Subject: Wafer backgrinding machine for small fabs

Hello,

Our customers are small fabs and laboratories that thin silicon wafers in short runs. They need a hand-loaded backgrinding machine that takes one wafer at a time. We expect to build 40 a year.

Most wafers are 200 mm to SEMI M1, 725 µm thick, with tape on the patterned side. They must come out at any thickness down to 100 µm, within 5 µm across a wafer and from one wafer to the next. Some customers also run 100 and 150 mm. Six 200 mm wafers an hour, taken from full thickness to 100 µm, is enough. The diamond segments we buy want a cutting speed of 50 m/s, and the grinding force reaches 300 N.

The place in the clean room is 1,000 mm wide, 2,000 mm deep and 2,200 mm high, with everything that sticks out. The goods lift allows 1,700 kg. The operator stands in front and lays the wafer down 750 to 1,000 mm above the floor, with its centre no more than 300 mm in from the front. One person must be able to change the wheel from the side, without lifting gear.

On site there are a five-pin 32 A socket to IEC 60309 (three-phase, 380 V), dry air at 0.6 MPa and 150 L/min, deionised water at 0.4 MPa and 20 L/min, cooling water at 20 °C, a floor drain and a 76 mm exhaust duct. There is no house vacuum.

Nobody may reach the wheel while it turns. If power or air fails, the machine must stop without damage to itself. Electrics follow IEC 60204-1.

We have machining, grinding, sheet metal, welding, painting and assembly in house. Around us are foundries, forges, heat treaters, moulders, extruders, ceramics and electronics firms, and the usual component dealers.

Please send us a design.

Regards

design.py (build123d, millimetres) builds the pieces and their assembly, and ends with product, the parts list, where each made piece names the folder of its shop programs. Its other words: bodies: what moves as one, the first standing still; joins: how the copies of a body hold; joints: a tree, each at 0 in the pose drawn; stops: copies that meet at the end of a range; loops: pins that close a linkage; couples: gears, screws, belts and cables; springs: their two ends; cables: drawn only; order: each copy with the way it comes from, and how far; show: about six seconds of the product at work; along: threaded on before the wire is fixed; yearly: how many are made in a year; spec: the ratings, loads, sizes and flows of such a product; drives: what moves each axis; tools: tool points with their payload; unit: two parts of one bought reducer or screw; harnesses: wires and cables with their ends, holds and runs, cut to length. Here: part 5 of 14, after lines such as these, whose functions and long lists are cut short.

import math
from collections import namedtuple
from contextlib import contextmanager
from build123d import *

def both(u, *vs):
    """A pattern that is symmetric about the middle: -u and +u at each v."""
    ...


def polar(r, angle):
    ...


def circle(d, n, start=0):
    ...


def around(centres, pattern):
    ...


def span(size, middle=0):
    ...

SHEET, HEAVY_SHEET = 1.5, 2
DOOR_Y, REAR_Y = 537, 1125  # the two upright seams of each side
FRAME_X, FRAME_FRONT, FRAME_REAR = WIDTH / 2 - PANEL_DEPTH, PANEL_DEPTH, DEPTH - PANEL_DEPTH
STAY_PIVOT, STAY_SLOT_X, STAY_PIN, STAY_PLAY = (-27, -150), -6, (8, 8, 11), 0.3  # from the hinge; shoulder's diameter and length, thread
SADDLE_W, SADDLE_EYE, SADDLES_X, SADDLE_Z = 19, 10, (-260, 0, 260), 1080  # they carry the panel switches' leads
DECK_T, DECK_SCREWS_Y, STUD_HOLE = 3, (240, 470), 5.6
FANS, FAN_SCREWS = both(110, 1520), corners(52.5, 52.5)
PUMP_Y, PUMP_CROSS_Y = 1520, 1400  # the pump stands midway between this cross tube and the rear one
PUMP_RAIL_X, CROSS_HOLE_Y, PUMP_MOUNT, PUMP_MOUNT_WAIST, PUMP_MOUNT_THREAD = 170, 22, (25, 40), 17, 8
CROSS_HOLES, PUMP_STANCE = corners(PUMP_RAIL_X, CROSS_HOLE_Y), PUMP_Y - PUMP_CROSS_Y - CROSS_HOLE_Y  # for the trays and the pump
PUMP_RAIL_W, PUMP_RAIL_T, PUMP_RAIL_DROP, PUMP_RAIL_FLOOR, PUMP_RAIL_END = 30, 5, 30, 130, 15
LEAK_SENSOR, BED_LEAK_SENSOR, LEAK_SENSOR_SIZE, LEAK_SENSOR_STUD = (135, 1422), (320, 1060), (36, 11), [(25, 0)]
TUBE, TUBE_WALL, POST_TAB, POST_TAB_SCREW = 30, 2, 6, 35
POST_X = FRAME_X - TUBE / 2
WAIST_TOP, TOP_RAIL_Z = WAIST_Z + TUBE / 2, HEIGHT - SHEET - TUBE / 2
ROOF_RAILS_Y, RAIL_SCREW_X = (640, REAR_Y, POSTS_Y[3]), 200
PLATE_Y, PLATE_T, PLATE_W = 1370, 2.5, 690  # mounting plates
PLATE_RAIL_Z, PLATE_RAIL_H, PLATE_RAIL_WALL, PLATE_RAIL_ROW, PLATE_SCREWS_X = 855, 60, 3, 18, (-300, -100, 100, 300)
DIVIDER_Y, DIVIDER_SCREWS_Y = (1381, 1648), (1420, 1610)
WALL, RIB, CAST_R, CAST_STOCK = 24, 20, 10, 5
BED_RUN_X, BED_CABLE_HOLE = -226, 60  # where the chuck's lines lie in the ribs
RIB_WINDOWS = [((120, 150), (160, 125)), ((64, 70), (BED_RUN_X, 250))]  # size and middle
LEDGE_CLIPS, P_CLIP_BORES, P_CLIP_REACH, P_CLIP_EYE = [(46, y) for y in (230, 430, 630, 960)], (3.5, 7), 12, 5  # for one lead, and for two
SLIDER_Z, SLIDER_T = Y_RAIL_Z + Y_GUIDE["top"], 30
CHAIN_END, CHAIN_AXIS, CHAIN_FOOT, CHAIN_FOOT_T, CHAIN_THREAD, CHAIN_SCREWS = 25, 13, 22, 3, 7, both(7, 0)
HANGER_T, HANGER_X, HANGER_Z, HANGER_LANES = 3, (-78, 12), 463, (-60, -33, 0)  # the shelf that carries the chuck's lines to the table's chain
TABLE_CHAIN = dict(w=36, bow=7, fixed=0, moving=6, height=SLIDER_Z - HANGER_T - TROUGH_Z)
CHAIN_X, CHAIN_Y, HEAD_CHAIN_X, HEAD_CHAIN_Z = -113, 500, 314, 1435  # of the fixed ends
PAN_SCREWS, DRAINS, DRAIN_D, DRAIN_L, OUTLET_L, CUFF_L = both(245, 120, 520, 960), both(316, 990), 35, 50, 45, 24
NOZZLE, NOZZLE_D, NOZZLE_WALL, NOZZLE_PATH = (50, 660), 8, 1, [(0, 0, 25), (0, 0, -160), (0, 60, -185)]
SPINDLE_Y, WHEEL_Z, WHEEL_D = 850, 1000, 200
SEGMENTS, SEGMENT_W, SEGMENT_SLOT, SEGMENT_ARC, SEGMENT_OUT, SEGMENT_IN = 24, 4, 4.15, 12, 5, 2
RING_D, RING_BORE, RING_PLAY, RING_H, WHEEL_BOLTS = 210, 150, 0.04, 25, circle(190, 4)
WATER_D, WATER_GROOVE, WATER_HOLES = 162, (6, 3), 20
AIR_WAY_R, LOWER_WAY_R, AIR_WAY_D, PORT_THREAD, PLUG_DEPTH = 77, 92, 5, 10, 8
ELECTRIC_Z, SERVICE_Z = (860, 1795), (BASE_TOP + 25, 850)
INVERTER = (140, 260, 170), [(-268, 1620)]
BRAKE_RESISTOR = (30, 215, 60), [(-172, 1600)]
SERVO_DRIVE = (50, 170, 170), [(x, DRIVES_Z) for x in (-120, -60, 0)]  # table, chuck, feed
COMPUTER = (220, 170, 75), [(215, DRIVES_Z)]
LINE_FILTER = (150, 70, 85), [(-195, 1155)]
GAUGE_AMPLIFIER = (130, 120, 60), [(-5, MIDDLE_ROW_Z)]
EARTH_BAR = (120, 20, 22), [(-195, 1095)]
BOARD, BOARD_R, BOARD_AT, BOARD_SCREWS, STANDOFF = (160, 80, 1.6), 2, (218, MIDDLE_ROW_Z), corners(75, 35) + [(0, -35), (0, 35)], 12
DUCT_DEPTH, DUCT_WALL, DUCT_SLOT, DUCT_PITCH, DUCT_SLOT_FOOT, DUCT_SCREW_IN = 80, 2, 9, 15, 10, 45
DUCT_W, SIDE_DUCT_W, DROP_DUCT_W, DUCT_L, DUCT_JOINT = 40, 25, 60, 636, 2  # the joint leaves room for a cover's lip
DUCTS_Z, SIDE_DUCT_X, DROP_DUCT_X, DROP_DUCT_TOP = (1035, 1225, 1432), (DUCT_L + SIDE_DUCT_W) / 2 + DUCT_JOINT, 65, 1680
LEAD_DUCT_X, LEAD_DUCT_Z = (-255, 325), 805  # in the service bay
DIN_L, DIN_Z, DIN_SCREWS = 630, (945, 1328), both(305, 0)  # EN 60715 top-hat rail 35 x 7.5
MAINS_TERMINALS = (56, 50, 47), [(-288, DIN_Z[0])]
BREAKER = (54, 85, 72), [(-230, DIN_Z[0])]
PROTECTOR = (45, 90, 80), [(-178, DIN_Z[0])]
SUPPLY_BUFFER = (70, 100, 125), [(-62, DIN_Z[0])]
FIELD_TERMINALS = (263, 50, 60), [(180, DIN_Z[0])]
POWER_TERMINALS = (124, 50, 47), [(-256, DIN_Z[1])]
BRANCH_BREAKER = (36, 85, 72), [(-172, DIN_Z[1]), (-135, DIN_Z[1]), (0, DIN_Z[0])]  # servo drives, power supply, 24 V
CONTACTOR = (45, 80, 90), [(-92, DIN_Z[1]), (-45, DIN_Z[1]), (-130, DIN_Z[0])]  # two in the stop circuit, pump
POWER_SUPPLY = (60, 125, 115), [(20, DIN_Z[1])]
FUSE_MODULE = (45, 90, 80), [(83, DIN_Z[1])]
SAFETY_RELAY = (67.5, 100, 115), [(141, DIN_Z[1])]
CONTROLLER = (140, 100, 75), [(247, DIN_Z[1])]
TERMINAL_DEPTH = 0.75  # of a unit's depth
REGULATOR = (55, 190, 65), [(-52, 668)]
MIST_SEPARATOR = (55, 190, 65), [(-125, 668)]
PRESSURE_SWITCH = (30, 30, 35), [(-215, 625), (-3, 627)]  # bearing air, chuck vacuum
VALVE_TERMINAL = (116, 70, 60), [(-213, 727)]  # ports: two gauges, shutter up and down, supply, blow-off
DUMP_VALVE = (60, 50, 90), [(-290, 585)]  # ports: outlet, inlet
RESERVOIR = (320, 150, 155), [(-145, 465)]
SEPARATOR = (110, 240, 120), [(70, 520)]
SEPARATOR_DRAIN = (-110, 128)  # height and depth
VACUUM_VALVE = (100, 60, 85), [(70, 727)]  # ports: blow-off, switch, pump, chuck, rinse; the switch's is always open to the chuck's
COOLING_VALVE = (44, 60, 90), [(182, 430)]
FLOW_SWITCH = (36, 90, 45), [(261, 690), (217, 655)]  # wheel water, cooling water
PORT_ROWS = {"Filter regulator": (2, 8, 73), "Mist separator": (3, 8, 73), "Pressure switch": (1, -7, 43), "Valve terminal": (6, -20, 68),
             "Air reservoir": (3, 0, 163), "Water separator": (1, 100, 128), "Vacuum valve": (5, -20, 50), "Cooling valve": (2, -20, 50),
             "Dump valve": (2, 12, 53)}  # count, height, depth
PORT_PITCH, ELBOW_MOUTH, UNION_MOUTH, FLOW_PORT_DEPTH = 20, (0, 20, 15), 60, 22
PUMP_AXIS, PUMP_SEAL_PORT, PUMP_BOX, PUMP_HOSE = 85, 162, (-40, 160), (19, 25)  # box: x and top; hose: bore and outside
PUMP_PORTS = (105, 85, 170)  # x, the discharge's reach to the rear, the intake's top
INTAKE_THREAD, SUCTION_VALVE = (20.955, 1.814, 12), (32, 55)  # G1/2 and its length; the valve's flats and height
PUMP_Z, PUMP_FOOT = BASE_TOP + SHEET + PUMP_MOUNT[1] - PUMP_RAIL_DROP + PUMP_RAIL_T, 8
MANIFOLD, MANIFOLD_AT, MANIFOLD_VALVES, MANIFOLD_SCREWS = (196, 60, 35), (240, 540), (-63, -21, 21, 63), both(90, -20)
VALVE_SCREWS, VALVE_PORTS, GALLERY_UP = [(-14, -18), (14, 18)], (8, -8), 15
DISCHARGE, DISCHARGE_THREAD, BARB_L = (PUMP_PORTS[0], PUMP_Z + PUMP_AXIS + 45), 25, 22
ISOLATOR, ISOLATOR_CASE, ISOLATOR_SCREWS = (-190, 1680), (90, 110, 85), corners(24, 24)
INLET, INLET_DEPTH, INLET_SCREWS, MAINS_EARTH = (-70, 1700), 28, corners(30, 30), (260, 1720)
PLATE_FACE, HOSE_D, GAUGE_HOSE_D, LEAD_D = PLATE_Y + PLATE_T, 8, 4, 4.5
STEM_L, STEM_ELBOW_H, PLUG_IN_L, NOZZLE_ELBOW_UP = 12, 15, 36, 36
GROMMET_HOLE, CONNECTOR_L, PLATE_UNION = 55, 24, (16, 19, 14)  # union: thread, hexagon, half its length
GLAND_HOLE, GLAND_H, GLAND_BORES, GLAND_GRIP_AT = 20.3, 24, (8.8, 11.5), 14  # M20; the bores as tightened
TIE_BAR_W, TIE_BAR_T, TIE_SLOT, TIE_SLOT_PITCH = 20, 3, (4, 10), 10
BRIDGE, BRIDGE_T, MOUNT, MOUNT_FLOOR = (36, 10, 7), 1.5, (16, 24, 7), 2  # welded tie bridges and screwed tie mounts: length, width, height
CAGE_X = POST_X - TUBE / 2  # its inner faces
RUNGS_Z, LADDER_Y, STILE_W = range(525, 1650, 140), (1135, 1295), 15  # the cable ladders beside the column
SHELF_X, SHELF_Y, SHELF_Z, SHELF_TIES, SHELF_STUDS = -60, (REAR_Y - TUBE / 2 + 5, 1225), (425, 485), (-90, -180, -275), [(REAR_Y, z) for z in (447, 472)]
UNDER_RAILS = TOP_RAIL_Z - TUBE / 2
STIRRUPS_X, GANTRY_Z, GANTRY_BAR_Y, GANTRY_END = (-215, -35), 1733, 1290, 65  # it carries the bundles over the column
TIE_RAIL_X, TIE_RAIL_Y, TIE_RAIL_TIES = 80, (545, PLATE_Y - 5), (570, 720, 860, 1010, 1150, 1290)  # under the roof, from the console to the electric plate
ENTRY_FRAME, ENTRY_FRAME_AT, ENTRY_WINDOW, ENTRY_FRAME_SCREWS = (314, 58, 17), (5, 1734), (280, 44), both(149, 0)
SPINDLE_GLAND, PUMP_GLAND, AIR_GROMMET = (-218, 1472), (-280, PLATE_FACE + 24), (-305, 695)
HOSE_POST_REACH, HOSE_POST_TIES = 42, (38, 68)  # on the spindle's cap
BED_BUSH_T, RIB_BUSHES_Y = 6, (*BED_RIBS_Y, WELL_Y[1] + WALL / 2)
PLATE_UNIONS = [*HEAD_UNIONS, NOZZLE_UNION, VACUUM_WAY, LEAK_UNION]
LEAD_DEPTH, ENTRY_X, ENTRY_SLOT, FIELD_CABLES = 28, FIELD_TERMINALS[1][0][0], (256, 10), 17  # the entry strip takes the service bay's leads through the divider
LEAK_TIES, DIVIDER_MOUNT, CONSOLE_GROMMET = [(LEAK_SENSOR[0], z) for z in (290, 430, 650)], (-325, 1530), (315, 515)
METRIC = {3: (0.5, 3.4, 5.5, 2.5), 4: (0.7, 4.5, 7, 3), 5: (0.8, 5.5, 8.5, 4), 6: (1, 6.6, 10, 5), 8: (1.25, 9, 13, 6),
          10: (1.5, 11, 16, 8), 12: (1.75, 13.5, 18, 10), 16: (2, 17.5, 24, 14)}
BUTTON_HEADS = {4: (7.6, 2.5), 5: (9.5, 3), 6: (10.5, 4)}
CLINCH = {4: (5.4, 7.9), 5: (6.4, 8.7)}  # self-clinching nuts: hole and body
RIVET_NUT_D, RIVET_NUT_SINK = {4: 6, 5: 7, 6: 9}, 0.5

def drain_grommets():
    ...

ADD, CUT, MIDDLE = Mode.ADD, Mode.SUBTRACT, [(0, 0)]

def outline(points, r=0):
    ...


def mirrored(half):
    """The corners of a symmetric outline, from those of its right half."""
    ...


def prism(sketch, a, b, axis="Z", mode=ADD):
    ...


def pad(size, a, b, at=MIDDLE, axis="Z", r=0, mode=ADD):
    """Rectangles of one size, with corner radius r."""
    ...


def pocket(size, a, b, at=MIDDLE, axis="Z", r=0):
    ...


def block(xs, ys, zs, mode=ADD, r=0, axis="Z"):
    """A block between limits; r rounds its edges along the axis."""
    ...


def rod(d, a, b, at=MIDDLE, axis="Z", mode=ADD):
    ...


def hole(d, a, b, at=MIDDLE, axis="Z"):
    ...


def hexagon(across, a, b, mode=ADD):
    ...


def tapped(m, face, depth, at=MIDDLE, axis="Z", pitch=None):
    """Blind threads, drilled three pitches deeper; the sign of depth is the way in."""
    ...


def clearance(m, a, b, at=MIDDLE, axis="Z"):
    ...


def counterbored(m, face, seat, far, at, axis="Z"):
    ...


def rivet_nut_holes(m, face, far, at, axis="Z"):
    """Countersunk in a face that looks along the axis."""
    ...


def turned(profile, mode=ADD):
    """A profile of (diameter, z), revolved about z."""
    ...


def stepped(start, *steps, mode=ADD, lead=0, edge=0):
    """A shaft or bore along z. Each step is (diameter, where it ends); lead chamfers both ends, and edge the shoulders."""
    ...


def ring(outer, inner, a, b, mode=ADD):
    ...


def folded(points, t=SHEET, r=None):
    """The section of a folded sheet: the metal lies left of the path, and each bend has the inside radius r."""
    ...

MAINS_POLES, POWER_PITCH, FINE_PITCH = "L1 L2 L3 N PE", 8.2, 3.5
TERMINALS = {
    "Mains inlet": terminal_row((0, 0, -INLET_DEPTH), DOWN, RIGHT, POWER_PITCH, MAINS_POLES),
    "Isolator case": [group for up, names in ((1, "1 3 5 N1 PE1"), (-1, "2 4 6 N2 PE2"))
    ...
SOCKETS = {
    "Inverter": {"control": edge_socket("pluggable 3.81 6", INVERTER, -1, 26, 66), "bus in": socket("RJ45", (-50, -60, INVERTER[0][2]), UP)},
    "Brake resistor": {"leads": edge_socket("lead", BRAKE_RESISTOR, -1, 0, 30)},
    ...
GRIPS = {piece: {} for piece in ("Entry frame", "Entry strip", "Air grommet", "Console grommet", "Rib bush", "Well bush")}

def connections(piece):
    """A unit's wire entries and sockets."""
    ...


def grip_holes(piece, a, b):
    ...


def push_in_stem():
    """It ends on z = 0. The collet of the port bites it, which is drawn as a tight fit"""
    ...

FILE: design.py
def make_wheel_ring():
    with BuildPart() as part:
        turned([(RING_BORE, RING_H), (RING_BORE, 15), (RING_BORE + 30, 0), (RING_D - 2, 0), (RING_D, 1), (RING_D, RING_H)])
        ring(WHEEL_D + SEGMENT_SLOT, WHEEL_D - SEGMENT_SLOT, 0, SEGMENT_IN, CUT)
        ring(WATER_D + WATER_GROOVE[0], WATER_D - WATER_GROOVE[0], RING_H - WATER_GROOVE[1], RING_H, CUT)
        hole(3, 0, RING_H, circle(WATER_D, WATER_HOLES, 180 / WATER_HOLES))
        tapped(8, RING_H, -14, WHEEL_BOLTS)
    return part.part


def make_segment():
    """Origin: the middle of its grinding face."""
    with BuildPart() as part:
        with BuildSketch(Plane((-WHEEL_D / 2, 0, 0), x_dir=(*polar(1, -SEGMENT_ARC / 2), 0), z_dir=(*polar(1, -90 - SEGMENT_ARC / 2), 0))):
            with Locations((WHEEL_D / 2, 0)):
                Rectangle(SEGMENT_W, SEGMENT_OUT + SEGMENT_IN, align=(Align.CENTER, Align.MIN))
        revolve(axis=Axis((-WHEEL_D / 2, 0, 0), (0, 0, 1)), revolution_arc=SEGMENT_ARC)
    return part.part


def make_elbow_fitting():
    with BuildPart() as part:
        stepped(-5, (PORT_THREAD, 0), (13, 22))
        hexagon(14, 0, 5)
        rod(12, 0, ELBOW_MOUTH[1], [ELBOW_MOUTH[::2]], "Y")
        hole(5, -5, 17)
        hole(6, 0, ELBOW_MOUTH[1], [ELBOW_MOUTH[::2]], "Y")
    return part.part


def make_elbow_connector():
    """Origin: where its axes cross. One socket points down, the other along x."""
    with BuildPart() as part:
        rod(15, -CONNECTOR_L, 9)
        rod(14, 0, CONNECTOR_L, axis="X")
        stepped(-CONNECTOR_L, (NOZZLE_D - 0.14, 4 - CONNECTOR_L), (NOZZLE_D, NOZZLE_PATH[0][2] - NOZZLE_ELBOW_UP), (6, 4), mode=CUT)  # collet, socket, bore
        hole(5, 0, CONNECTOR_L, axis="X")
        hole(HOSE_D, 10, CONNECTOR_L, axis="X")
    return part.part


def make_silencer():
    with BuildPart() as part:
        stepped(-6, (PORT_THREAD, 0), (11, 22))
        hexagon(13, 0, 4)
        hole(5, -6, 18)
    return part.part


# ---------------------------------------------------------------- Electrics and fluids
# A unit's back lies on z = 0, with y up. Seen from the rear, so that its x is the machine's -x.
PLATE_UNITS = {"Inverter": INVERTER, "Brake resistor": BRAKE_RESISTOR, "Servo drive": SERVO_DRIVE, "Computer": COMPUTER,
               "Line filter": LINE_FILTER, "Gauge amplifier": GAUGE_AMPLIFIER, "Earth bar": EARTH_BAR}
RAIL_UNITS = {"Main breaker": BREAKER, "Branch breaker": BRANCH_BREAKER, "Contactor": CONTACTOR, "Motor protector": PROTECTOR,
              "Safety relay": SAFETY_RELAY, "Power supply": POWER_SUPPLY, "Motion controller": CONTROLLER, "Supply buffer": SUPPLY_BUFFER,
              "Fuse module": FUSE_MODULE, "Mains terminals": MAINS_TERMINALS, "Power terminals": POWER_TERMINALS, "Field terminals": FIELD_TERMINALS}
FLUID_UNITS = {"Filter regulator": REGULATOR, "Mist separator": MIST_SEPARATOR, "Pressure switch": PRESSURE_SWITCH,
               "Valve terminal": VALVE_TERMINAL, "Air reservoir": RESERVOIR, "Water separator": SEPARATOR,
               "Vacuum valve": VACUUM_VALVE, "Cooling valve": COOLING_VALVE, "Flow switch": FLOW_SWITCH, "Dump valve": DUMP_VALVE}
EAR_T, LYING = 3, (LINE_FILTER[0], EARTH_BAR[0])  # these two have their ears left and right
Duct = namedtuple("Duct", "width middle length upright")
SIDE_DUCT_Z, DROP_DUCT_Z = (DUCTS_Z[0] - DUCT_W / 2, DUCTS_Z[2] + DUCT_W / 2), (DUCTS_Z[2] + DUCT_W / 2 + DUCT_JOINT, DROP_DUCT_TOP)
DUCTS = {**{f"{name} duct": Duct(DUCT_W, (0, z), DUCT_L, False) for name, z in zip(("Lower", "Middle", "Upper"), DUCTS_Z)},
         **{f"{name} duct": Duct(width, (x, sum(zs) / 2), zs[1] - zs[0], True) for name, width, x, zs in (
             ("Left", SIDE_DUCT_W, -SIDE_DUCT_X, SIDE_DUCT_Z), ("Right", SIDE_DUCT_W, SIDE_DUCT_X, SIDE_DUCT_Z), ("Drop", DROP_DUCT_W, DROP_DUCT_X, DROP_DUCT_Z))},
         "Lead duct": Duct(DUCT_W, (sum(LEAD_DUCT_X) / 2, LEAD_DUCT_Z), LEAD_DUCT_X[1] - LEAD_DUCT_X[0], False)}
PANEL_DUCTS = list(DUCTS)[:-1]
# Where a duct's fingers are snapped off: wall (1 is the upper or right one), place and width. The harnesses add those of their thick branches.
DUCT_GAPS = {name: [] for name in DUCTS}
DUCT_GAPS.update({"Left duct": [(1, z, DUCT_W) for z in DUCTS_Z], "Right duct": [(-1, z, DUCT_W) for z in DUCTS_Z], "Upper duct": [(1, DROP_DUCT_X, DROP_DUCT_W)]})


def duct_holes(name):
    """Along it and across. Those of the side ducts stand inward, clear of the bay's walls behind the plate."""
    width, (x, _), length, _ = DUCTS[name]
    return both(length / 2 - DUCT_SCREW_IN, math.copysign(5, -x) if width == SIDE_DUCT_W else 0)


def duct_screws(*names):
    return [place for name in names for place in around([DUCTS[name].middle], [(v, u) if DUCTS[name].upright else (u, v) for u, v in duct_holes(name)])]


def ear_holes(size):
    return both(size[0] / 2 + 8, 0) if size in LYING else [(0, y) for y in span(size[1] + 16)]


def unit_holes(units):
    return [place for size, places in units for place in around(places, ear_holes(size))]


# The heavy units and the two rails are screwed into rivet nuts; all that is light, into holes tapped in the plates.
ELECTRIC_NUTS = {5: unit_holes([INVERTER, COMPUTER]), 4: around([(0, z) for z in DIN_Z], DIN_SCREWS)}
SERVICE_NUTS = {5: unit_holes([RESERVOIR, SEPARATOR]) + around([MANIFOLD_AT], MANIFOLD_SCREWS)}
ELECTRIC_THREADS = {5: [place for place in unit_holes(PLATE_UNITS.values()) if place not in ELECTRIC_NUTS[5]] + around([ENTRY_FRAME_AT], ENTRY_FRAME_SCREWS),
                    4: duct_screws(*PANEL_DUCTS)}
SERVICE_THREADS = {5: [place for place in unit_holes(FLUID_UNITS.values()) if place not in SERVICE_NUTS[5]],
                   4: duct_screws("Lead duct")}


def make_electric_plate():
    """Origin: middle of the lower edge."""
    def drilled(d, places):
        hole(d, 0, PLATE_T, around([(0, -ELECTRIC_Z[0])], places), "Y")

    with BuildPart() as part:
        block(span(PLATE_W), (0, PLATE_T), (0, ELECTRIC_Z[1] - ELECTRIC_Z[0]), r=4, axis="Y")
        drilled(METRIC[6][1], [(x, PLATE_RAIL_Z + PLATE_RAIL_ROW) for x in PLATE_SCREWS_X])
        drilled(METRIC[5][1], both(RAIL_SCREW_X, TOP_RAIL_Z))
        for m, places in ELECTRIC_NUTS.items():
            rivet_nut_holes(m, PLATE_T, 0, around([(0, -ELECTRIC_Z[0])], places), "Y")
        for m, places in ELECTRIC_THREADS.items():
            drilled(m, places)
        drilled(4.2, around([BOARD_AT], BOARD_SCREWS))
        drilled(GLAND_HOLE, [SPINDLE_GLAND])
        pocket(ENTRY_WINDOW, 0, PLATE_T, around([(0, -ELECTRIC_Z[0])], [ENTRY_FRAME_AT]), "Y", r=4)
    return part.part

def make_service_plate():
    """Origin: middle of the lower edge. Two flanges stiffen it."""
    def drilled(d, places):
        hole(d, 0, PLATE_T, around([(0, -SERVICE_Z[0])], places), "Y")

    x = PLATE_W / 2
    with BuildPart() as part:
        prism(folded([(-x, 25), (-x, 0), (x, 0), (x, 25)], PLATE_T), 0, SERVICE_Z[1] - SERVICE_Z[0])
        drilled(METRIC[6][1], [(x, PLATE_RAIL_Z - PLATE_RAIL_ROW) for x in PLATE_SCREWS_X])
        for m, places in SERVICE_NUTS.items():
            rivet_nut_holes(m, PLATE_T, 0, around([(0, -SERVICE_Z[0])], places), "Y")
        for m, places in SERVICE_THREADS.items():
            drilled(m, places)
        drilled(PLATE_UNION[0] + 0.3, PLATE_UNIONS)
        pocket(TIE_SLOT, 0, PLATE_T, around(LEAK_TIES, both(TIE_SLOT_PITCH / 2, -SERVICE_Z[0])), "Y", r=1)
        drilled(GROMMET_HOLE, [AIR_GROMMET, *drain_grommets()])
    return part.part


def grommet(bore):
    with BuildPart() as part:
        stepped(-2, (GROMMET_HOLE + 3, 0), (GROMMET_HOLE, PLATE_T), (GROMMET_HOLE + 8, PLATE_T + 2))
        hole(bore, -2, PLATE_T + 2)
    return part.part


def make_grommet():
    return grommet(GROMMET_HOLE - 7)


def make_console_grommet():
    """It is slit to its rim, and so goes round a lead that has its plug on."""
    with BuildPart() as part:
        stepped(-2, (GLAND_HOLE + 3, 0), (GLAND_HOLE, SHEET), (GLAND_HOLE + 6, SHEET + 2))
        grip_holes("Console grommet", -2, SHEET + 2)
    return part.part


def make_air_grommet():
    """Its membrane is slit, and closes round the bundle."""
    (_, bore), = GRIPS["Air grommet"].items()
    return grommet(bore)


def make_divider():
    """Origin: middle of the front edge."""
    front = [(0, -DIVIDER_Y[0])]
    with BuildPart() as part:
        block(span(2 * FRAME_X - 4), (0, DIVIDER_Y[1] - DIVIDER_Y[0]), (0, PLATE_T), r=3)
        clearance(5, 0, PLATE_T, around(front, both(POST_X, *DIVIDER_SCREWS_Y)))
        hole(GLAND_HOLE, 0, PLATE_T, around(front, [PUMP_GLAND]))
        hole(4, 0, PLATE_T, around(front, [DIVIDER_MOUNT]))
        pocket(ENTRY_SLOT, 0, PLATE_T, around(front, [(ENTRY_X, PLATE_FACE + LEAD_DEPTH)]), r=3)
    return part.part


def make_entry_strip():
    """A long grommet with a hole for each lead."""
    length, w = ENTRY_SLOT
    with BuildPart() as part:
        for lip, a, b in ((1.5, -2, 0), (0, 0, PLATE_T), (4, PLATE_T, PLATE_T + 2)):
            pad((length + 2 * lip, w + 2 * lip), a, b, r=3 + lip)
        grip_holes("Entry strip", -2, PLATE_T + 2)
    return part.part


def make_interface_board():
    with BuildPart() as part:
        pad(BOARD[:2], 0, BOARD[2], r=BOARD_R)
        hole(3.2, 0, BOARD[2], BOARD_SCREWS)
    return part.part


def make_din_rail():
    half = [(13.5, 0), (13.5, 6.5), (17.5, 6.5), (17.5, 7.5), (12.5, 7.5), (12.5, 1)]
    with BuildPart() as part:
        prism(outline(mirrored(half)), *span(DIN_L), "X")
        clearance(4, 0, 1, DIN_SCREWS)
    return part.part


def duct_slots(name):
    """Along the machine's x or z."""
    _, middle, length, upright = DUCTS[name]
    start, end = span(length - DUCT_PITCH, middle[upright])
    return range(DUCT_PITCH * math.ceil(start / DUCT_PITCH), math.floor(end) + 1, DUCT_PITCH)


def slotted_duct(name):
    """Its x runs along it."""
    width, middle, length, upright = DUCTS[name]
    way, slots, wall = 1 if upright else -1, duct_slots(name), (width - DUCT_WALL) / 2
    first, last = span(length, middle[upright])
    with BuildPart() as part:
        pad((length, width), 0, DUCT_DEPTH)
        pocket((length, width - 2 * DUCT_WALL), DUCT_WALL, DUCT_DEPTH)
        pocket((DUCT_SLOT, width), DUCT_SLOT_FOOT, DUCT_DEPTH, [(way * (u - middle[upright]), 0) for u in slots])
        for side, at, size in DUCT_GAPS[name]:
            low, high = span(size - DUCT_SLOT, at)
            start, end = max([first, *[u for u in slots if u <= low]]), min([last, *[u for u in slots if u >= high]])
            if end > start:
                pocket((end - start, DUCT_WALL), DUCT_SLOT_FOOT, DUCT_DEPTH, [(way * ((start + end) / 2 - middle[upright]), side * wall)])
        pocket((length, 1), DUCT_DEPTH - 5, DUCT_DEPTH - 3, [(0, y) for y in span(width)])
        clearance(4, 0, DUCT_WALL, duct_holes(name))
    return part.part


def duct_cover(name):
    """Origin: on the duct's top edges. Its lips snap into their grooves; it ends short of the next duct's cover."""
    width, _, length, _ = DUCTS[name]
    with BuildPart() as part:
        prism(outline(mirrored(around([(width / 2, 0)], [(0, 0), (0, -3), (-0.5, -3), (0, -5), (1.2, -5), (1.2, 1.5)]))), *span(length - 4), "X")
    return part.part


def make_lower_duct():
    return slotted_duct("Lower duct")


def make_middle_duct():
    return slotted_duct("Middle duct")


def make_upper_duct():
    return slotted_duct("Upper duct")


def make_left_duct():
    return slotted_duct("Left duct")


def make_right_duct():
    return slotted_duct("Right duct")


def make_drop_duct():
    return slotted_duct("Drop duct")


def make_lead_duct():
    return slotted_duct("Lead duct")


def make_duct_cover():
    return duct_cover("Lower duct")


def make_side_duct_cover():
    return duct_cover("Left duct")


def make_drop_duct_cover():
    return duct_cover("Drop duct")


def make_lead_duct_cover():
    return duct_cover("Lead duct")


def ears(size):
    """The strap by which a unit is screwed to its plate."""
    w, h, _ = size
    pad((w + 30, min(h, 60)) if size in LYING else (min(w, 60), h + 30), 0, EAR_T, r=3)
    clearance(5, 0, EAR_T, ear_holes(size))
    return size


def drive_case(piece, fins):
    """A case with a heat sink at its back, and plugs ahead of that above and below."""
    with BuildPart() as part:
        w, h, d = ears(PLATE_UNITS[piece][0])
        pad((w, h), 0, d, r=3)
        pocket((w / fins / 2, h), 8, d / 3, [(w * ((k + 0.5) / fins - 0.5), 0) for k in range(fins)])
        pocket((w - 12, h / 8), d - 12, d, [(0, -0.38 * h)])
        pocket((w / 2, h / 8), d - 1, d, [(0, 0.3 * h)])
        connections(piece)
    return part.part


def make_inverter():
    return drive_case("Inverter", 10)


def make_servo_drive():
    return drive_case("Servo drive", 4)


def finned_case(piece, fins):
    """A closed case that is cooled by fins on its face."""
    with BuildPart() as part:
        w, h, d = ears(PLATE_UNITS[piece][0])
        pad((w, h), 0, d, r=3)
        pocket((w / fins / 2, h), d - 10, d, [(w * ((k + 0.5) / fins - 0.5), 0) for k in range(fins)])
        connections(piece)
    return part.part


def make_brake_resistor():
    return finned_case("Brake resistor", 3)


def make_computer():
    return finned_case("Computer", 14)


def make_gauge_amplifier():
    return finned_case("Gauge amplifier", 8)


def make_line_filter():
    with BuildPart() as part:
        w, h, d = ears(LINE_FILTER[0])
        pad((w - 36, h), 0, d, r=3)
        pad((w, h - 6), 0, TERMINAL_DEPTH * d)
        connections("Line filter")
    return part.part


def make_earth_bar():
    with BuildPart() as part:
        w, h, d = ears(EARTH_BAR[0])
        pad((w, h / 2), 0, d)
        connections("Earth bar")
    return part.part


def rail_case(piece):
    """Clips on the top-hat rail. Wires enter its upper and lower faces, and are clamped from its shoulders."""
    w, h, d = RAIL_UNITS[piece][0]
    screw_holes = {}
    for pins, out, pitch in TERMINALS[piece]:
        screw_holes.setdefault(min(pitch - 1, 4), set()).update((round(at.X, 2), at.Y - 5 * out.Y) for at in pins.values() if pitch > FINE_PITCH)
    with BuildPart() as part:
        pad((w, h), 4, TERMINAL_DEPTH * d)
        pad((w, min(45, h / 2)), 4, d)
        pocket((w, 34), 4, 6.5)
        pocket((w, 35.1), 6.5, 7.5)
        for size, places in screw_holes.items():
            if places:
                hole(size, TERMINAL_DEPTH * d - 2, TERMINAL_DEPTH * d, sorted(places))
        connections(piece)
    return part.part


def make_main_breaker():
    return rail_case("Main breaker")


def make_branch_breaker():
    return rail_case("Branch breaker")


def make_contactor():
    return rail_case("Contactor")


def make_motor_protector():
    return rail_case("Motor protector")


def make_safety_relay():
    return rail_case("Safety relay")


def make_power_supply():
    return rail_case("Power supply")


def make_supply_buffer():
    return rail_case("Supply buffer")


def make_motion_controller():
    return rail_case("Motion controller")


def make_fuse_module():
    return rail_case("Fuse module")


def make_mains_terminals():
    return rail_case("Mains terminals")


def make_power_terminals():
    return rail_case("Power terminals")


def make_field_terminals():
    return rail_case("Field terminals")


def port_places(unit):
    count, up, _ = PORT_ROWS[unit]
    return [(PORT_PITCH * (k - (count - 1) / 2), up) for k in range(count)]


def ports(unit, narrow=()):
    """A row of push-in ports on one gallery."""
    at, depth = port_places(unit), PORT_ROWS[unit][2]
    rod(13, depth - 12, depth, at)
    for k, port in enumerate(at):
        hole(GAUGE_HOSE_D if k in narrow else HOSE_D, depth - 24, depth, [port])
    hole(6, at[0][0] - 1, at[-1][0] + 1, [(at[0][1], depth - 20)], "X")


def air_filter(unit):
    w, h, d = ears(FLUID_UNITS[unit][0])
    pad((w, 60), 0, d, [(0, 25)], r=6)
    rod(44, -h / 2, 0, [(0, d / 2)], "Y")
    ports(unit)
    return h, d


def make_filter_regulator():
    with BuildPart() as part:
        h, d = air_filter("Filter regulator")
        rod(36, 40, h / 2, [(0, d / 2)], "Y")
        rod(32, d, d + 18, [(0, 36)])
    return part.part


def make_mist_separator():
    with BuildPart() as part:
        air_filter("Mist separator")
    return part.part


def make_pressure_switch():
    with BuildPart() as part:
        w, h, d = ears(PRESSURE_SWITCH[0])
        pad((w, h), 0, d, r=2)
        pocket((w / 2, h / 3), d - 1, d, [(0, 7)])
        ports("Pressure switch")
        connections("Pressure switch")
    return part.part


def make_valve_terminal():
    with BuildPart() as part:
        w, h, d = ears(VALVE_TERMINAL[0])
        pad((w, h), 0, d / 2)
        pad((16, h - 6), d / 2, d, [(x, 0) for x, _ in port_places("Valve terminal")])
        ports("Valve terminal", narrow=(2, 3, 4, 5))
        connections("Valve terminal")
    return part.part


def make_dump_valve():
    """Two valves in series, each with its coil and a switch on its spool; either one shuts the supply and vents the outlet."""
    with BuildPart() as part:
        w, h, d = ears(DUMP_VALVE[0])
        pad((w, h), 0, d / 2, r=3)
        pad((w / 2 - 4, h / 2), d / 2, d, both(w / 4, -h / 4), r=3)
        ports("Dump valve")
        connections("Dump valve")
    return part.part


def make_air_reservoir():
    with BuildPart() as part:
        w, h, d = RESERVOIR[0]
        rod(h, *span(w), [(0, d - h / 2)], "X")
        fillet(part.edges().filter_by(GeomType.CIRCLE), 45)
        ears(RESERVOIR[0])
        pad((60, 60), 0, 20)
        ports("Air reservoir")
    return part.part


def make_water_separator():
    """The foot of its bowl is a lock chamber, which empties by its own valves while the vacuum stays on. Its outlet turns down to the pump."""
    x, up, reach = SEPARATOR[1][0][0] - PUMP_PORTS[0], PORT_ROWS["Water separator"][1], PUMP_Y - PLATE_FACE
    bore, (drain_up, drain_depth) = PUMP_HOSE[0], SEPARATOR_DRAIN
    with BuildPart() as part:
        w, h, d = ears(SEPARATOR[0])
        rod(w - 10, *span(h), [(0, d - w / 2)], "Y")
        block(span(w), (h / 2 - 40, h / 2), (0, d), r=10, axis="Y")
        ports("Water separator")
        pad((26, 26), d - 10, reach + 13, [(x, up)], r=4)
        rod(bore, up - 13 - BARB_L, up, [(x, reach)], "Y")
        hole(bore - 3, up - 13 - BARB_L, up, [(x, reach)], "Y")
        rod(13, d - 10, drain_depth, [(0, drain_up)])
        hole(HOSE_D, d - 10, drain_depth, [(0, drain_up)])
        connections("Water separator")
    return part.part


def make_vacuum_valve():
    with BuildPart() as part:
        w, h, d = ears(VACUUM_VALVE[0])
        pad((w, h), 0, d / 2, r=3)
        rod(34, d / 2, d, [(0, 10)])
        ports("Vacuum valve")
        connections("Vacuum valve")
    return part.part


def make_cooling_valve():
    with BuildPart() as part:
        w, h, d = ears(COOLING_VALVE[0])
        pad((w, h), 0, d / 2, r=3)
        pad((w, h / 2), d / 2, d, [(0, h / 4)], r=3)
        ports("Cooling valve")
        connections("Cooling valve")
    return part.part


def make_check_valve():
    """It plugs into a push-in port, and has one of its own."""
    with BuildPart() as part:
        push_in_stem()
        rod(15, 0, PLUG_IN_L)
        stepped(-STEM_L, (5, PLUG_IN_L - 16), (HOSE_D, PLUG_IN_L), mode=CUT)
    return part.part


def make_blow_off_regulator():
    with BuildPart() as part:
        add(make_check_valve())
        rod(14, 5, 30, [(0, PLUG_IN_L / 2)], "Y")
        rod(10, 30, 42, [(0, PLUG_IN_L / 2)], "Y")
    return part.part


def make_flow_switch():
    with BuildPart() as part:
        w, h, d = ears(FLOW_SWITCH[0])
        pad((w, h - 30), 0, d, r=3)
        rod(22, *span(h), [(0, FLOW_PORT_DEPTH)], "Y")
        hole(HOSE_D, *span(h), [(0, FLOW_PORT_DEPTH)], "Y")
        connections("Flow switch")
    return part.part


def make_water_manifold():
    """One gallery feeds four valves: nozzle, wheel, the pump's seal water and back-flush. Each outlet leaves by the lower face."""
    (w, h, d), (inlet, outlet) = MANIFOLD, VALVE_PORTS
    valves = [(x, 0) for x in MANIFOLD_VALVES]
    with BuildPart() as part:
        pad((w, h), 0, d)
        hole(9, MANIFOLD_VALVES[0] - 6, w / 2, [(inlet, GALLERY_UP)], "X")
        hole(PORT_THREAD, w / 2 - 8, w / 2, [(inlet, GALLERY_UP)], "X")
        hole(9, -h / 2, outlet + 4, [(x, GALLERY_UP) for x in MANIFOLD_VALVES], "Y")
        hole(PORT_THREAD, -h / 2, 8 - h / 2, [(x, GALLERY_UP) for x in MANIFOLD_VALVES], "Y")
        hole(6, GALLERY_UP, d, around(valves, [(0, inlet), (0, outlet)]))
        tapped(4, d, -10, around(valves, VALVE_SCREWS))
        counterbored(5, d, 16, 0, MANIFOLD_SCREWS)
    return part.part


def make_water_valve():
    with BuildPart() as part:
        pad((38, 46), 0, 4, r=3)
        rod(30, 4, 60)
        hole(6, 0, 10, [(0, y) for y in VALVE_PORTS])
        hole(24, 8, 14)
        block((5, 19), (-7, 7), (20, 36), r=2)
        clearance(4, 0, 4, VALVE_SCREWS)
        connections("Water valve")
    return part.part


def make_vacuum_pump():
    """Motor and water-ring head on one foot; the shaft lies along x."""
    axis, (x, reach, top), bore = [(0, PUMP_AXIS)], PUMP_PORTS, PUMP_HOSE[0]
    with BuildPart() as part:
        pad((370, 90), 0, PUMP_FOOT, r=5)
        pad((160, 70), PUMP_FOOT, 40)
        rod(125, -150, 50, axis, "X")
        rod(80, 50, 75, axis, "X")
        rod(140, 75, 150, axis, "X")
        pad((70, 56), 135, PUMP_BOX[1], [(PUMP_BOX[0], 0)], r=5)
        rod(20, 0, SOCKETS["Vacuum pump"]["box"].at.Y, [(PUMP_BOX[0], SOCKETS["Vacuum pump"]["box"].at.Z)], "Y")
        rod(SUCTION_VALVE[0], PUMP_AXIS, top, [(x, 0)])
        hole(bore - 3, top - BARB_L, top, [(x, 0)])
        hole(INTAKE_THREAD[0], top - INTAKE_THREAD[2] - 3, top, [(x, 0)])
        rod(bore, 0, reach, [(x, DISCHARGE[1] - PUMP_Z)], "Y")
        hole(bore - 3, reach - BARB_L, reach, [(x, DISCHARGE[1] - PUMP_Z)], "Y")
        rod(16, 150, PUMP_SEAL_PORT, axis, "X")
        hole(HOSE_D, 140, PUMP_SEAL_PORT, axis, "X")
        clearance(6, 0, PUMP_FOOT, CROSS_HOLES)
    return part.part


def make_suction_valve():
    """It is screwed into the pump's intake, and keeps the chuck's vacuum when the pump stops. Its disc is left out"""
    (d, _, length), (across, h), bore = INTAKE_THREAD, SUCTION_VALVE, PUMP_HOSE[0]
    with BuildPart() as part:
        stepped(-length, (d, 0), (across - 2, h), (bore, h + BARB_L), lead=0.5, edge=1)
        hexagon(across, 0, 14)
        hole(bore - 4, -length, h + BARB_L)
    return part.part


def make_pump_mount():
    """Each sinks 2.5 under the pump, which so bounces at 10 Hz and passes 5% of its shake at 47.5 Hz to the base.
    Its rubber and its two steel ends are drawn as one, at their loaded height"""
    d, h = PUMP_MOUNT
    with BuildPart() as part:
        stepped(-PUMP_MOUNT_THREAD, (6, 0), (d, h), lead=0.5)
        turned([(d, 0.15 * h), (d, 0.85 * h), (PUMP_MOUNT_WAIST, 0.7 * h), (PUMP_MOUNT_WAIST, 0.3 * h)], CUT)
        hole(6, h - PUMP_MOUNT_THREAD - 1, h)
    return part.part


def make_pump_rail():
    """The pump hangs low between two wide-set mounts, and so stands steady on soft rubber. Origin: under its middle."""
    half = [(PUMP_RAIL_FLOOR / 2, 0), (PUMP_RAIL_FLOOR / 2, PUMP_RAIL_DROP), (PUMP_STANCE + PUMP_RAIL_END, PUMP_RAIL_DROP)]
    with BuildPart() as part:
        prism(folded([(-y, z) for y, z in reversed(half)] + half, PUMP_RAIL_T), *span(PUMP_RAIL_W), "X")
        hole(6, 0, PUMP_RAIL_T, [(0, y) for y in span(2 * CROSS_HOLE_Y)])
        clearance(6, PUMP_RAIL_DROP, PUMP_RAIL_DROP + PUMP_RAIL_T, [(0, y) for y in span(2 * PUMP_STANCE)])
    return part.part


def make_leak_sensor():
    """It stands on two runners; water that creeps between them wets its prism."""
    (d, h), ((stud, _),) = LEAK_SENSOR_SIZE, LEAK_SENSOR_STUD
    with BuildPart() as part:
        stepped(0, (d, h), lead=1)
        pocket((d / 2, d), 0, 0.5)
        block((d / 4, stud + 6), span(12), (0, 2), r=2)
        hole(STUD_HOLE, 0, 2, LEAK_SENSOR_STUD)
    return part.part


def make_fan():
    with BuildPart() as part:
        pad((120, 120), -25, 0, r=6)
        ring(114, 45, -25, 0, CUT)
        pad((116, 5), -25, -22)
        pad((5, 116), -25, -22)
        hole(4, -25, 0, FAN_SCREWS)
        connections("Fan")
    return part.part


def make_isolator_case():
    """Origin: on the panel's inner face; +z is outward."""
    with BuildPart() as part:
        pad(ISOLATOR_CASE[:2], -ISOLATOR_CASE[2], 0, r=6)
        stepped(-30, (20.1, -9.9), (10.1, 0), mode=CUT)
        hole(4, -10, 0, ISOLATOR_SCREWS)
        connections("Isolator case")
    return part.part


def make_isolator_knob():
    with BuildPart() as part:
        stepped(-29.9, (20, -10), (10, 0.5), (40, 10))
        pad((10, 38), 10, 30, r=3)
        hole(8, *span(10), [(8, 20)], "X")  # for a padlock
    return part.part


def through_fitting(m, flats, inside, outside, bore):
    """A hexagon that bears on z = 0, with its thread toward -z."""
    with BuildPart() as part:
        stepped(-inside, (m, 0), (flats - 3, outside), lead=1)
        hexagon(flats, 0, 6)
        hole(bore, -inside, outside)
    return part.part


def make_bulkhead_fitting():
    with BuildPart() as part:
        add(through_fitting(22, 24, 26, 14, HOSE_D))
        hole(12, -6, 14)
    return part.part


def make_plate_union():
    m, across, half = PLATE_UNION
    return through_fitting(m, across, half, half, HOSE_D)


def make_mains_inlet():
    """IEC 60309-2, 32 A, five pins; its flange bears on z = 0."""
    with BuildPart() as part:
        pad((75, 75), 0, 5, r=6)
        stepped(-INLET_DEPTH, (50, 0), (63.4, 55), lead=1)
        hole(56, 10, 55)
        rod(6, 10, 52, circle(30.3, 5, 270))
        clearance(4, 0, 5, INLET_SCREWS)
        connections("Mains inlet")
    return part.part


def make_entry_frame():
    """Its two bars are screwed together over the slit inserts, so that cables go in with their plugs on. All are drawn as one"""
    w, h, d = ENTRY_FRAME
    with BuildPart() as part:
        pad((w, h), 0, EAR_T, r=4)
        pad((ENTRY_WINDOW[0] + 6, h), 0, d, r=4)
        clearance(5, 0, EAR_T, ENTRY_FRAME_SCREWS)
        grip_holes("Entry frame", 0, d)
    return part.part


def make_tie_bridge():
    """A tie passes under its deck, and the bundle lies along y on top."""
    length, w, h = BRIDGE
    half = [(length / 4, h - BRIDGE_T), (length / 4, 0), (length / 2, 0)]
    with BuildPart() as part:
        prism(folded([(-y, z) for y, z in reversed(half)] + half, BRIDGE_T, 0.5), *span(w), "X")
    return part.part


def make_chamber_bridge():
    return make_tie_bridge()


def make_tie_mount():
    """The bundle lies along y, over the sunk screw."""
    w, length, h = MOUNT
    with BuildPart() as part:
        pad((w, length), 0, h, r=2)
        pocket((w, 5), MOUNT_FLOOR + 1, h - 2, [(0, length / 2 - 4.5)])
        hole(BUTTON_HEADS[4][0] + 0.6, MOUNT_FLOOR, h)
        clearance(4, 0, MOUNT_FLOOR)
    return part.part


def tie_slots(start, end):
    """Between the lanes, which lie on whole tens from the piece's origin."""
    return [u + TIE_SLOT_PITCH / 2 for u in range(TIE_SLOT_PITCH * math.ceil(start / TIE_SLOT_PITCH), int(end) - TIE_SLOT_PITCH, TIE_SLOT_PITCH)]


def make_cable_ladder():
    """It is welded along a post; each bundle is tied through two slots of each rung. Origin: middle of the front edge, at the lowest rung."""
    width, rungs = LADDER_Y[1] - LADDER_Y[0], [z - RUNGS_Z[0] for z in RUNGS_Z]
    with BuildPart() as part:
        block(span(TIE_BAR_T), (0, width), span(rungs[-1] + TIE_BAR_W, rungs[-1] / 2), r=3, axis="X")
        pocket((width - 2 * STILE_W, RUNGS_Z.step - TIE_BAR_W), *span(TIE_BAR_T), [(width / 2, z + RUNGS_Z.step / 2) for z in rungs[:-1]], "X", r=5)
        pocket(TIE_SLOT, *span(TIE_BAR_T), [(y, z) for y in tie_slots(STILE_W, width - STILE_W) for z in rungs], "X", r=1)
    return part.part


def make_tie_rail():
    """The console's bundle hangs under it, by a tie in each pair of notches. Origin: under its front end."""
    with BuildPart() as part:
        block(span(TIE_BAR_W), (0, TIE_RAIL_Y[1] - TIE_RAIL_Y[0]), (0, TIE_BAR_T), r=3)
        pocket((6, 6), 0, TIE_BAR_T, both(TIE_BAR_W / 2, *[y - TIE_RAIL_Y[0] for y in TIE_RAIL_TIES]), r=1)
    return part.part


def make_cable_gantry():
    """Two stirrups hang between the cross rails and carry a bar ahead of the entry frame. Signal cables are tied on top, motor cables beneath.
    Origin: under the front rail's middle."""
    length, h, bar = PLATE_Y - TUBE / 2 - 10 - REAR_Y, UNDER_RAILS - GANTRY_Z, GANTRY_BAR_Y - REAR_Y
    with BuildPart() as part:
        for x in STIRRUPS_X:
            prism(folded([(0, h), (0, 0), (length, 0), (length, h)], TIE_BAR_T), *span(TIE_BAR_W, x), "X")
        block((STIRRUPS_X[0], GANTRY_END), span(TIE_BAR_W, bar), (0, TIE_BAR_T), r=3)
        pocket(TIE_SLOT[::-1], 0, TIE_BAR_T, [(x, y) for x in STIRRUPS_X for y in tie_slots(20, 110)], r=1)
        pocket(TIE_SLOT, 0, TIE_BAR_T, [(x, bar) for x in tie_slots(SERVO_DRIVE[1][0][0] - 20, GANTRY_END + 1)], r=1)
    return part.part


def make_hose_post():
    """It stands on the spindle's cap, in one of the eye bolts' threads, and steadies the two hoses that come from the far side. Origin: under its screw."""
    with BuildPart() as part:
        prism(folded([(-HOSE_POST_REACH, HOSE_POST_TIES[1] + 15), (-HOSE_POST_REACH, 0), (TIE_BAR_W / 2, 0)], TIE_BAR_T), *span(TIE_BAR_W), "X")
        clearance(8, 0, TIE_BAR_T)
        pocket(TIE_SLOT[::-1], -HOSE_POST_REACH, TIE_BAR_T - HOSE_POST_REACH, [(0, z) for tie in HOSE_POST_TIES for z in span(TIE_SLOT_PITCH, tie)], "Y", r=1)
    return part.part


def make_cable_shelf():
    """It reaches through the bed's rear core window, clear of the iron, and carries the bed's cables to the riser. Origin: under its heel."""
    reach, width, h = SHELF_X + CAGE_X, SHELF_Y[1] - SHELF_Y[0], SHELF_Z[1] - SHELF_Z[0]
    with BuildPart() as part:
        prism(folded([(0, h), (0, 0), (reach, 0)], TIE_BAR_T), 0, width, "Y")
        hole(STUD_HOLE, 0, TIE_BAR_T, around([(-SHELF_Y[0], -SHELF_Z[0])], SHELF_STUDS), "X")
        pocket(TIE_SLOT[::-1], 0, TIE_BAR_T, [(x + CAGE_X, y) for x in SHELF_TIES for y in tie_slots(TUBE + 5, width)], r=1)
    return part.part


def make_chain_hanger():
    """Origin: on the chain's moving end, between its screws."""
    (leg, end), drop = [x - CHAIN_X for x in HANGER_X], HANGER_Z - SLIDER_Z + HANGER_T
    with BuildPart() as part:
        prism(folded([(-TABLE_CHAIN["w"] / 2, 0), (leg, 0), (leg, drop), (end, drop)], HANGER_T), *span(CHAIN_FOOT), "Y")
        clearance(5, 0, HANGER_T, CHAIN_SCREWS)
        pocket(TIE_SLOT, drop, drop + HANGER_T, [(x, 0) for lane in HANGER_LANES for x in span(TIE_SLOT_PITCH, lane - CHAIN_X)], r=1)
    return part.part


def make_rib_bush():
    """It is glued into a rib's window and keeps the lines off the cast edge. Each hole is slit to the rim with a knife"""
    with BuildPart() as part:
        pad([size - 0.1 for size in RIB_WINDOWS[1][0]], *span(BED_BUSH_T), r=3 * CAST_R - 0.05)
        grip_holes("Rib bush", *span(BED_BUSH_T))
    return part.part


def make_well_bush():
    """Likewise, in the well's end wall."""
    with BuildPart() as part:
        rod(BED_CABLE_HOLE - 0.1, *span(BED_BUSH_T))
        grip_holes("Well bush", *span(BED_BUSH_T))
    return part.part

def p_clip(bore):
    """Origin: under its screw."""
    eye = [(-P_CLIP_REACH, P_CLIP_EYE)]
    with BuildPart() as part:
        block((-P_CLIP_REACH, 5), span(10), (0, 2))
        rod(bore + 2.8, *span(10), eye, "Y")
        hole(bore, *span(10), eye, "Y")
        clearance(4, 0, 2)
    return part.part


def make_lead_clip():
    return p_clip(P_CLIP_BORES[0])


def make_twin_lead_clip():
    return p_clip(P_CLIP_BORES[1])


def make_lead_saddle():
    eye = [(0, SADDLE_EYE)]
    with BuildPart() as part:
        pad((SADDLE_W, SADDLE_W), 0, 2, r=2)
        pad((LEAD_D, 8), 2, SADDLE_EYE)
        rod(LEAD_D + 3.5, *span(8), eye, "Y")
        hole(LEAD_D, *span(8), eye, "Y")
    return part.part


def make_drain_cuff():
    with BuildPart() as part:
        stepped(0, (DRAIN_D + 8, 6), (DRAIN_D + 10, 18), (DRAIN_D + 8, CUFF_L))
        pad((12, 20), 6, 18, [(DRAIN_D / 2 + 6, 0)], r=2)
        hole(DRAIN_D, 0, CUFF_L)
    return part.part


def make_cable_gland():
    return through_fitting(20, 24, 9, GLAND_H, GLAND_BORES[0])


def make_screen_gland():
    """Its spring ring takes the cable's screen to the plate all round."""
    return through_fitting(20, 24, 9, GLAND_H, GLAND_BORES[1])


def make_spindle_socket():
    """Its elbow is turned toward the chain and locked once its foot is tight."""
    (_, at, _, _), = SOCKETS["Spindle socket"].values()
    with BuildPart() as part:
        stepped(-9, (20, 0), (22, at.Z + 12), lead=1)
        hexagon(24, 0, 6)
        rod(24, at.X, 0, [(0, at.Z)], "X")
        connections("Spindle socket")
    return part.part


def make_discharge_outlet():
    bore, length = PUMP_HOSE[0], BARB_L + 10
    with BuildPart() as part:
        add(through_fitting(DISCHARGE_THREAD, 30, length, length, bore - 3))
        for zs in ((-length, -10), (6, length)):
            ring(30, bore, *zs, CUT)
    return part.part


def make_drain_outlet():
    with BuildPart() as part:
        add(through_fitting(40, 46, OUTLET_L, OUTLET_L, DRAIN_D - 5))
        ring(40, DRAIN_D, -OUTLET_L, -15, CUT)
    return part.part


# ---------------------------------------------------------------- Standard parts
def shank(m, length):
    tip = min(0.12 * m, 0.6)
    return [(0, -length), (m - 2 * tip, -length), (m, tip - length), (m, 0)]


def make_cap_screw(m, length):
    _, _, head, key = METRIC[m]
    with BuildPart() as part:
        turned(shank(m, length) + [(head, 0), (head, 0.9 * m), (head - 0.18 * m, m), (0, m)])
        hexagon(key, 0.45 * m, m, CUT)
    return part.part


def make_button_screw(m, length):
    head, key = BUTTON_HEADS[m]
    with BuildPart() as part:
        turned(shank(m, length) + [(head, 0), (head, 0.08 * m), (0.9 * head, 0.22 * m), (0.8 * m, 0.55 * m), (0, 0.55 * m)])
        hexagon(key, 0.22 * m, m, CUT)
    return part.part


def make_hex_bolt(m, length):
    with BuildPart() as part:
        turned(shank(m, length) + [(0, 0)])
        hexagon(METRIC[m][2], 0, 0.66 * m)
    return part.part


def make_set_screw(m, length):
    with BuildPart() as part:
        turned(shank(m, length) + [(0, 0)])
        hexagon(m / 2, -0.39 * length, 0, CUT)
    return part.part


def make_shoulder_screw():
    """Origin: the shoulder that it is tightened on."""
    d, length, threaded = STAY_PIN
    with BuildPart() as part:
        stepped(-threaded, (6, 0), (d, length), (13, length + 5.5), lead=0.5)
        hexagon(4, length + 2.2, length + 5.5, CUT)
    return part.part


def plain_nut(m, flats, height):
    with BuildPart() as part:
        hexagon(flats, 0, height)
        hole(m, 0, height)
    return part.part


def shaft_nut(m, outer, height):
    """Slotted, with a narrow face on z = 0 that bears on one ring only."""
    with BuildPart() as part:
        stepped(0, (m + 0.6 * (outer - m), 1.5), (outer, height))
        hole(m, 0, height)
        pocket((5, 5), 0, height, circle(outer, 4))
    return part.part


def plain_ring(outer, inner, height):
    with BuildPart() as part:
        ring(outer, inner, 0, height)
    return part.part


def plain_pin(d, length):
    with BuildPart() as part:
        stepped(0, (d, length), lead=d / 10)
    return part.part


def make_stud(flange):
    with BuildPart() as part:
        turned([(0, 0), (flange, 0), (flange, 1), (4, 1), (4, 9.5), (3.1, 10), (0, 10)])
    return part.part


def make_clinch_nut(m):
    neck, body = CLINCH[m]
    with BuildPart() as part:
        stepped(-0.9, (neck, 0), (body, 2))
        hole(m, -0.9, 2)
    return part.part


def rivet_nut_thread(m, wall):
    return -wall - 1.5, -wall - 2 - m


def make_rivet_nut(m, wall):
    """As set: its head lies flush with z = 0, and its bulge bears behind the wall."""
    d, (start, end) = RIVET_NUT_D[m], rivet_nut_thread(m, wall)
    with BuildPart() as part:
        turned([(d + 2 * RIVET_NUT_SINK, 0), (d, -RIVET_NUT_SINK), (d, end), (0, end), (0, 0)])
        rod(d + 2, -wall - 1.2, -wall)
        stepped(end, (m, start), (m + 0.8, 0), mode=CUT)
    return part.part


def o_ring(bore, cord):
    with BuildPart() as part:
        Torus((bore + cord) / 2, cord / 2)
    return part.part


def bearing_ring(size, inner):
    """The row of balls is drawn as a rib on the inner ring"""
    bore, outer, width = size
    land, rib, play = bore + 0.4 * (outer - bore), bore + 0.6 * (outer - bore), 0 if inner else 0.03
    race = [(land + 2 * play, 0), (land + 2 * play, 0.3 * width - play), (rib + 2 * play, 0.3 * width - play),
            (rib + 2 * play, 0.7 * width + play), (land + 2 * play, 0.7 * width + play), (land + 2 * play, width)]
    with BuildPart() as part:
        turned(race + [(bore if inner else outer, width), (bore if inner else outer, 0)])
    return part.part


# ---------------------------------------------------------------- Parts list
LIGHT, DARK, MACHINE_GREY = "#d4d4d7 paint", "#5a5a5c paint", "#8d949a paint"
STEEL, STAINLESS, SHEET_STEEL, IRON = "mild steel S235", "stainless steel 304", "steel DC01", "cast iron GJL-300"
SHAFT_STEEL = "stainless steel 420"
PIECES, STANDARD = {}, {}


def made(material, finish, *names, **more):
    for name in names:
        PIECES[name] = {"folder": name.lower().replace(" ", "_"), "material": material, "finish": finish, **more}


def bought(name, sold_as, grams, finish="steel", material="steel", **more):
    PIECES[name] = {"bought": sold_as, "grams": grams, "finish": finish, "material": material, **more}


def standard(name, sold_as, maker, *sizes, **more):
    """A part that one function gives in many sizes."""
    PIECES[name], STANDARD[name] = {"bought": sold_as, **more}, (maker, sizes)
    return name


def thread(male, d, a, b, at=MIDDLE, pitch=None):
    return [{"male": male, "d": d, "pitch": pitch or METRIC[d][0], "from": [x, y, a], "to": [x, y, b]} for x, y in at]


def cross_thread(d, mouth, end):
    return [{"male": False, "d": d, "pitch": METRIC[d][0], "from": list(mouth), "to": list(end)}]


made(STEEL, LIGHT, "Base side", "Base cross", "Foot boss", "Bed pad", "Post tab", "Lower post", "Upper post", "Console post", "Rear post",
     "Waist rail", "Top rail", "Cross rail", "Plate rail", "Short keeper", "Long keeper", "Panel spacer", "Hinge lug", "Stay boss")
made(SHEET_STEEL, LIGHT, "Front panel", "Left panel", "Right panel", "Lower side panel", "Upper side panel", "Lower rear panel",
     "Upper rear panel", "Utility panel", "Mains panel", "Panel hook", "Panel rib", "Gun hook", "Hood", "Deck", "Right track", "Left track", "Front leaf", "Rear leaf", "Roof",
     "Right bay wall", "Left bay wall")
made(STEEL, LIGHT, "Hood corner", "Pivot lug", "Roller lug")
made(SHEET_STEEL, DARK, "Console", "Console cheek", "Right door", "Left door")
made(STEEL, MACHINE_GREY, "Chain plate", "Chain arm", "Pump rail", "Chain hanger", "Cable shelf", "Hose post")
made(STEEL, LIGHT, "Cable ladder", "Tie rail", "Cable gantry")
made("rubber EPDM", "black rubber", "Rib bush", "Well bush")
made(STEEL, DARK, "Console tab", "Hinge eye", "Magnet pad", "Stay bar")
made(STEEL, LIGHT, "Panel pad", folder=PIECES["Magnet pad"]["folder"])
made(SHEET_STEEL, DARK, "Door rib", folder=PIECES["Panel rib"]["folder"])
made("PC", "#26282a plastic", "Pane")  # smoked
made("PC", "clear", "Hatch")
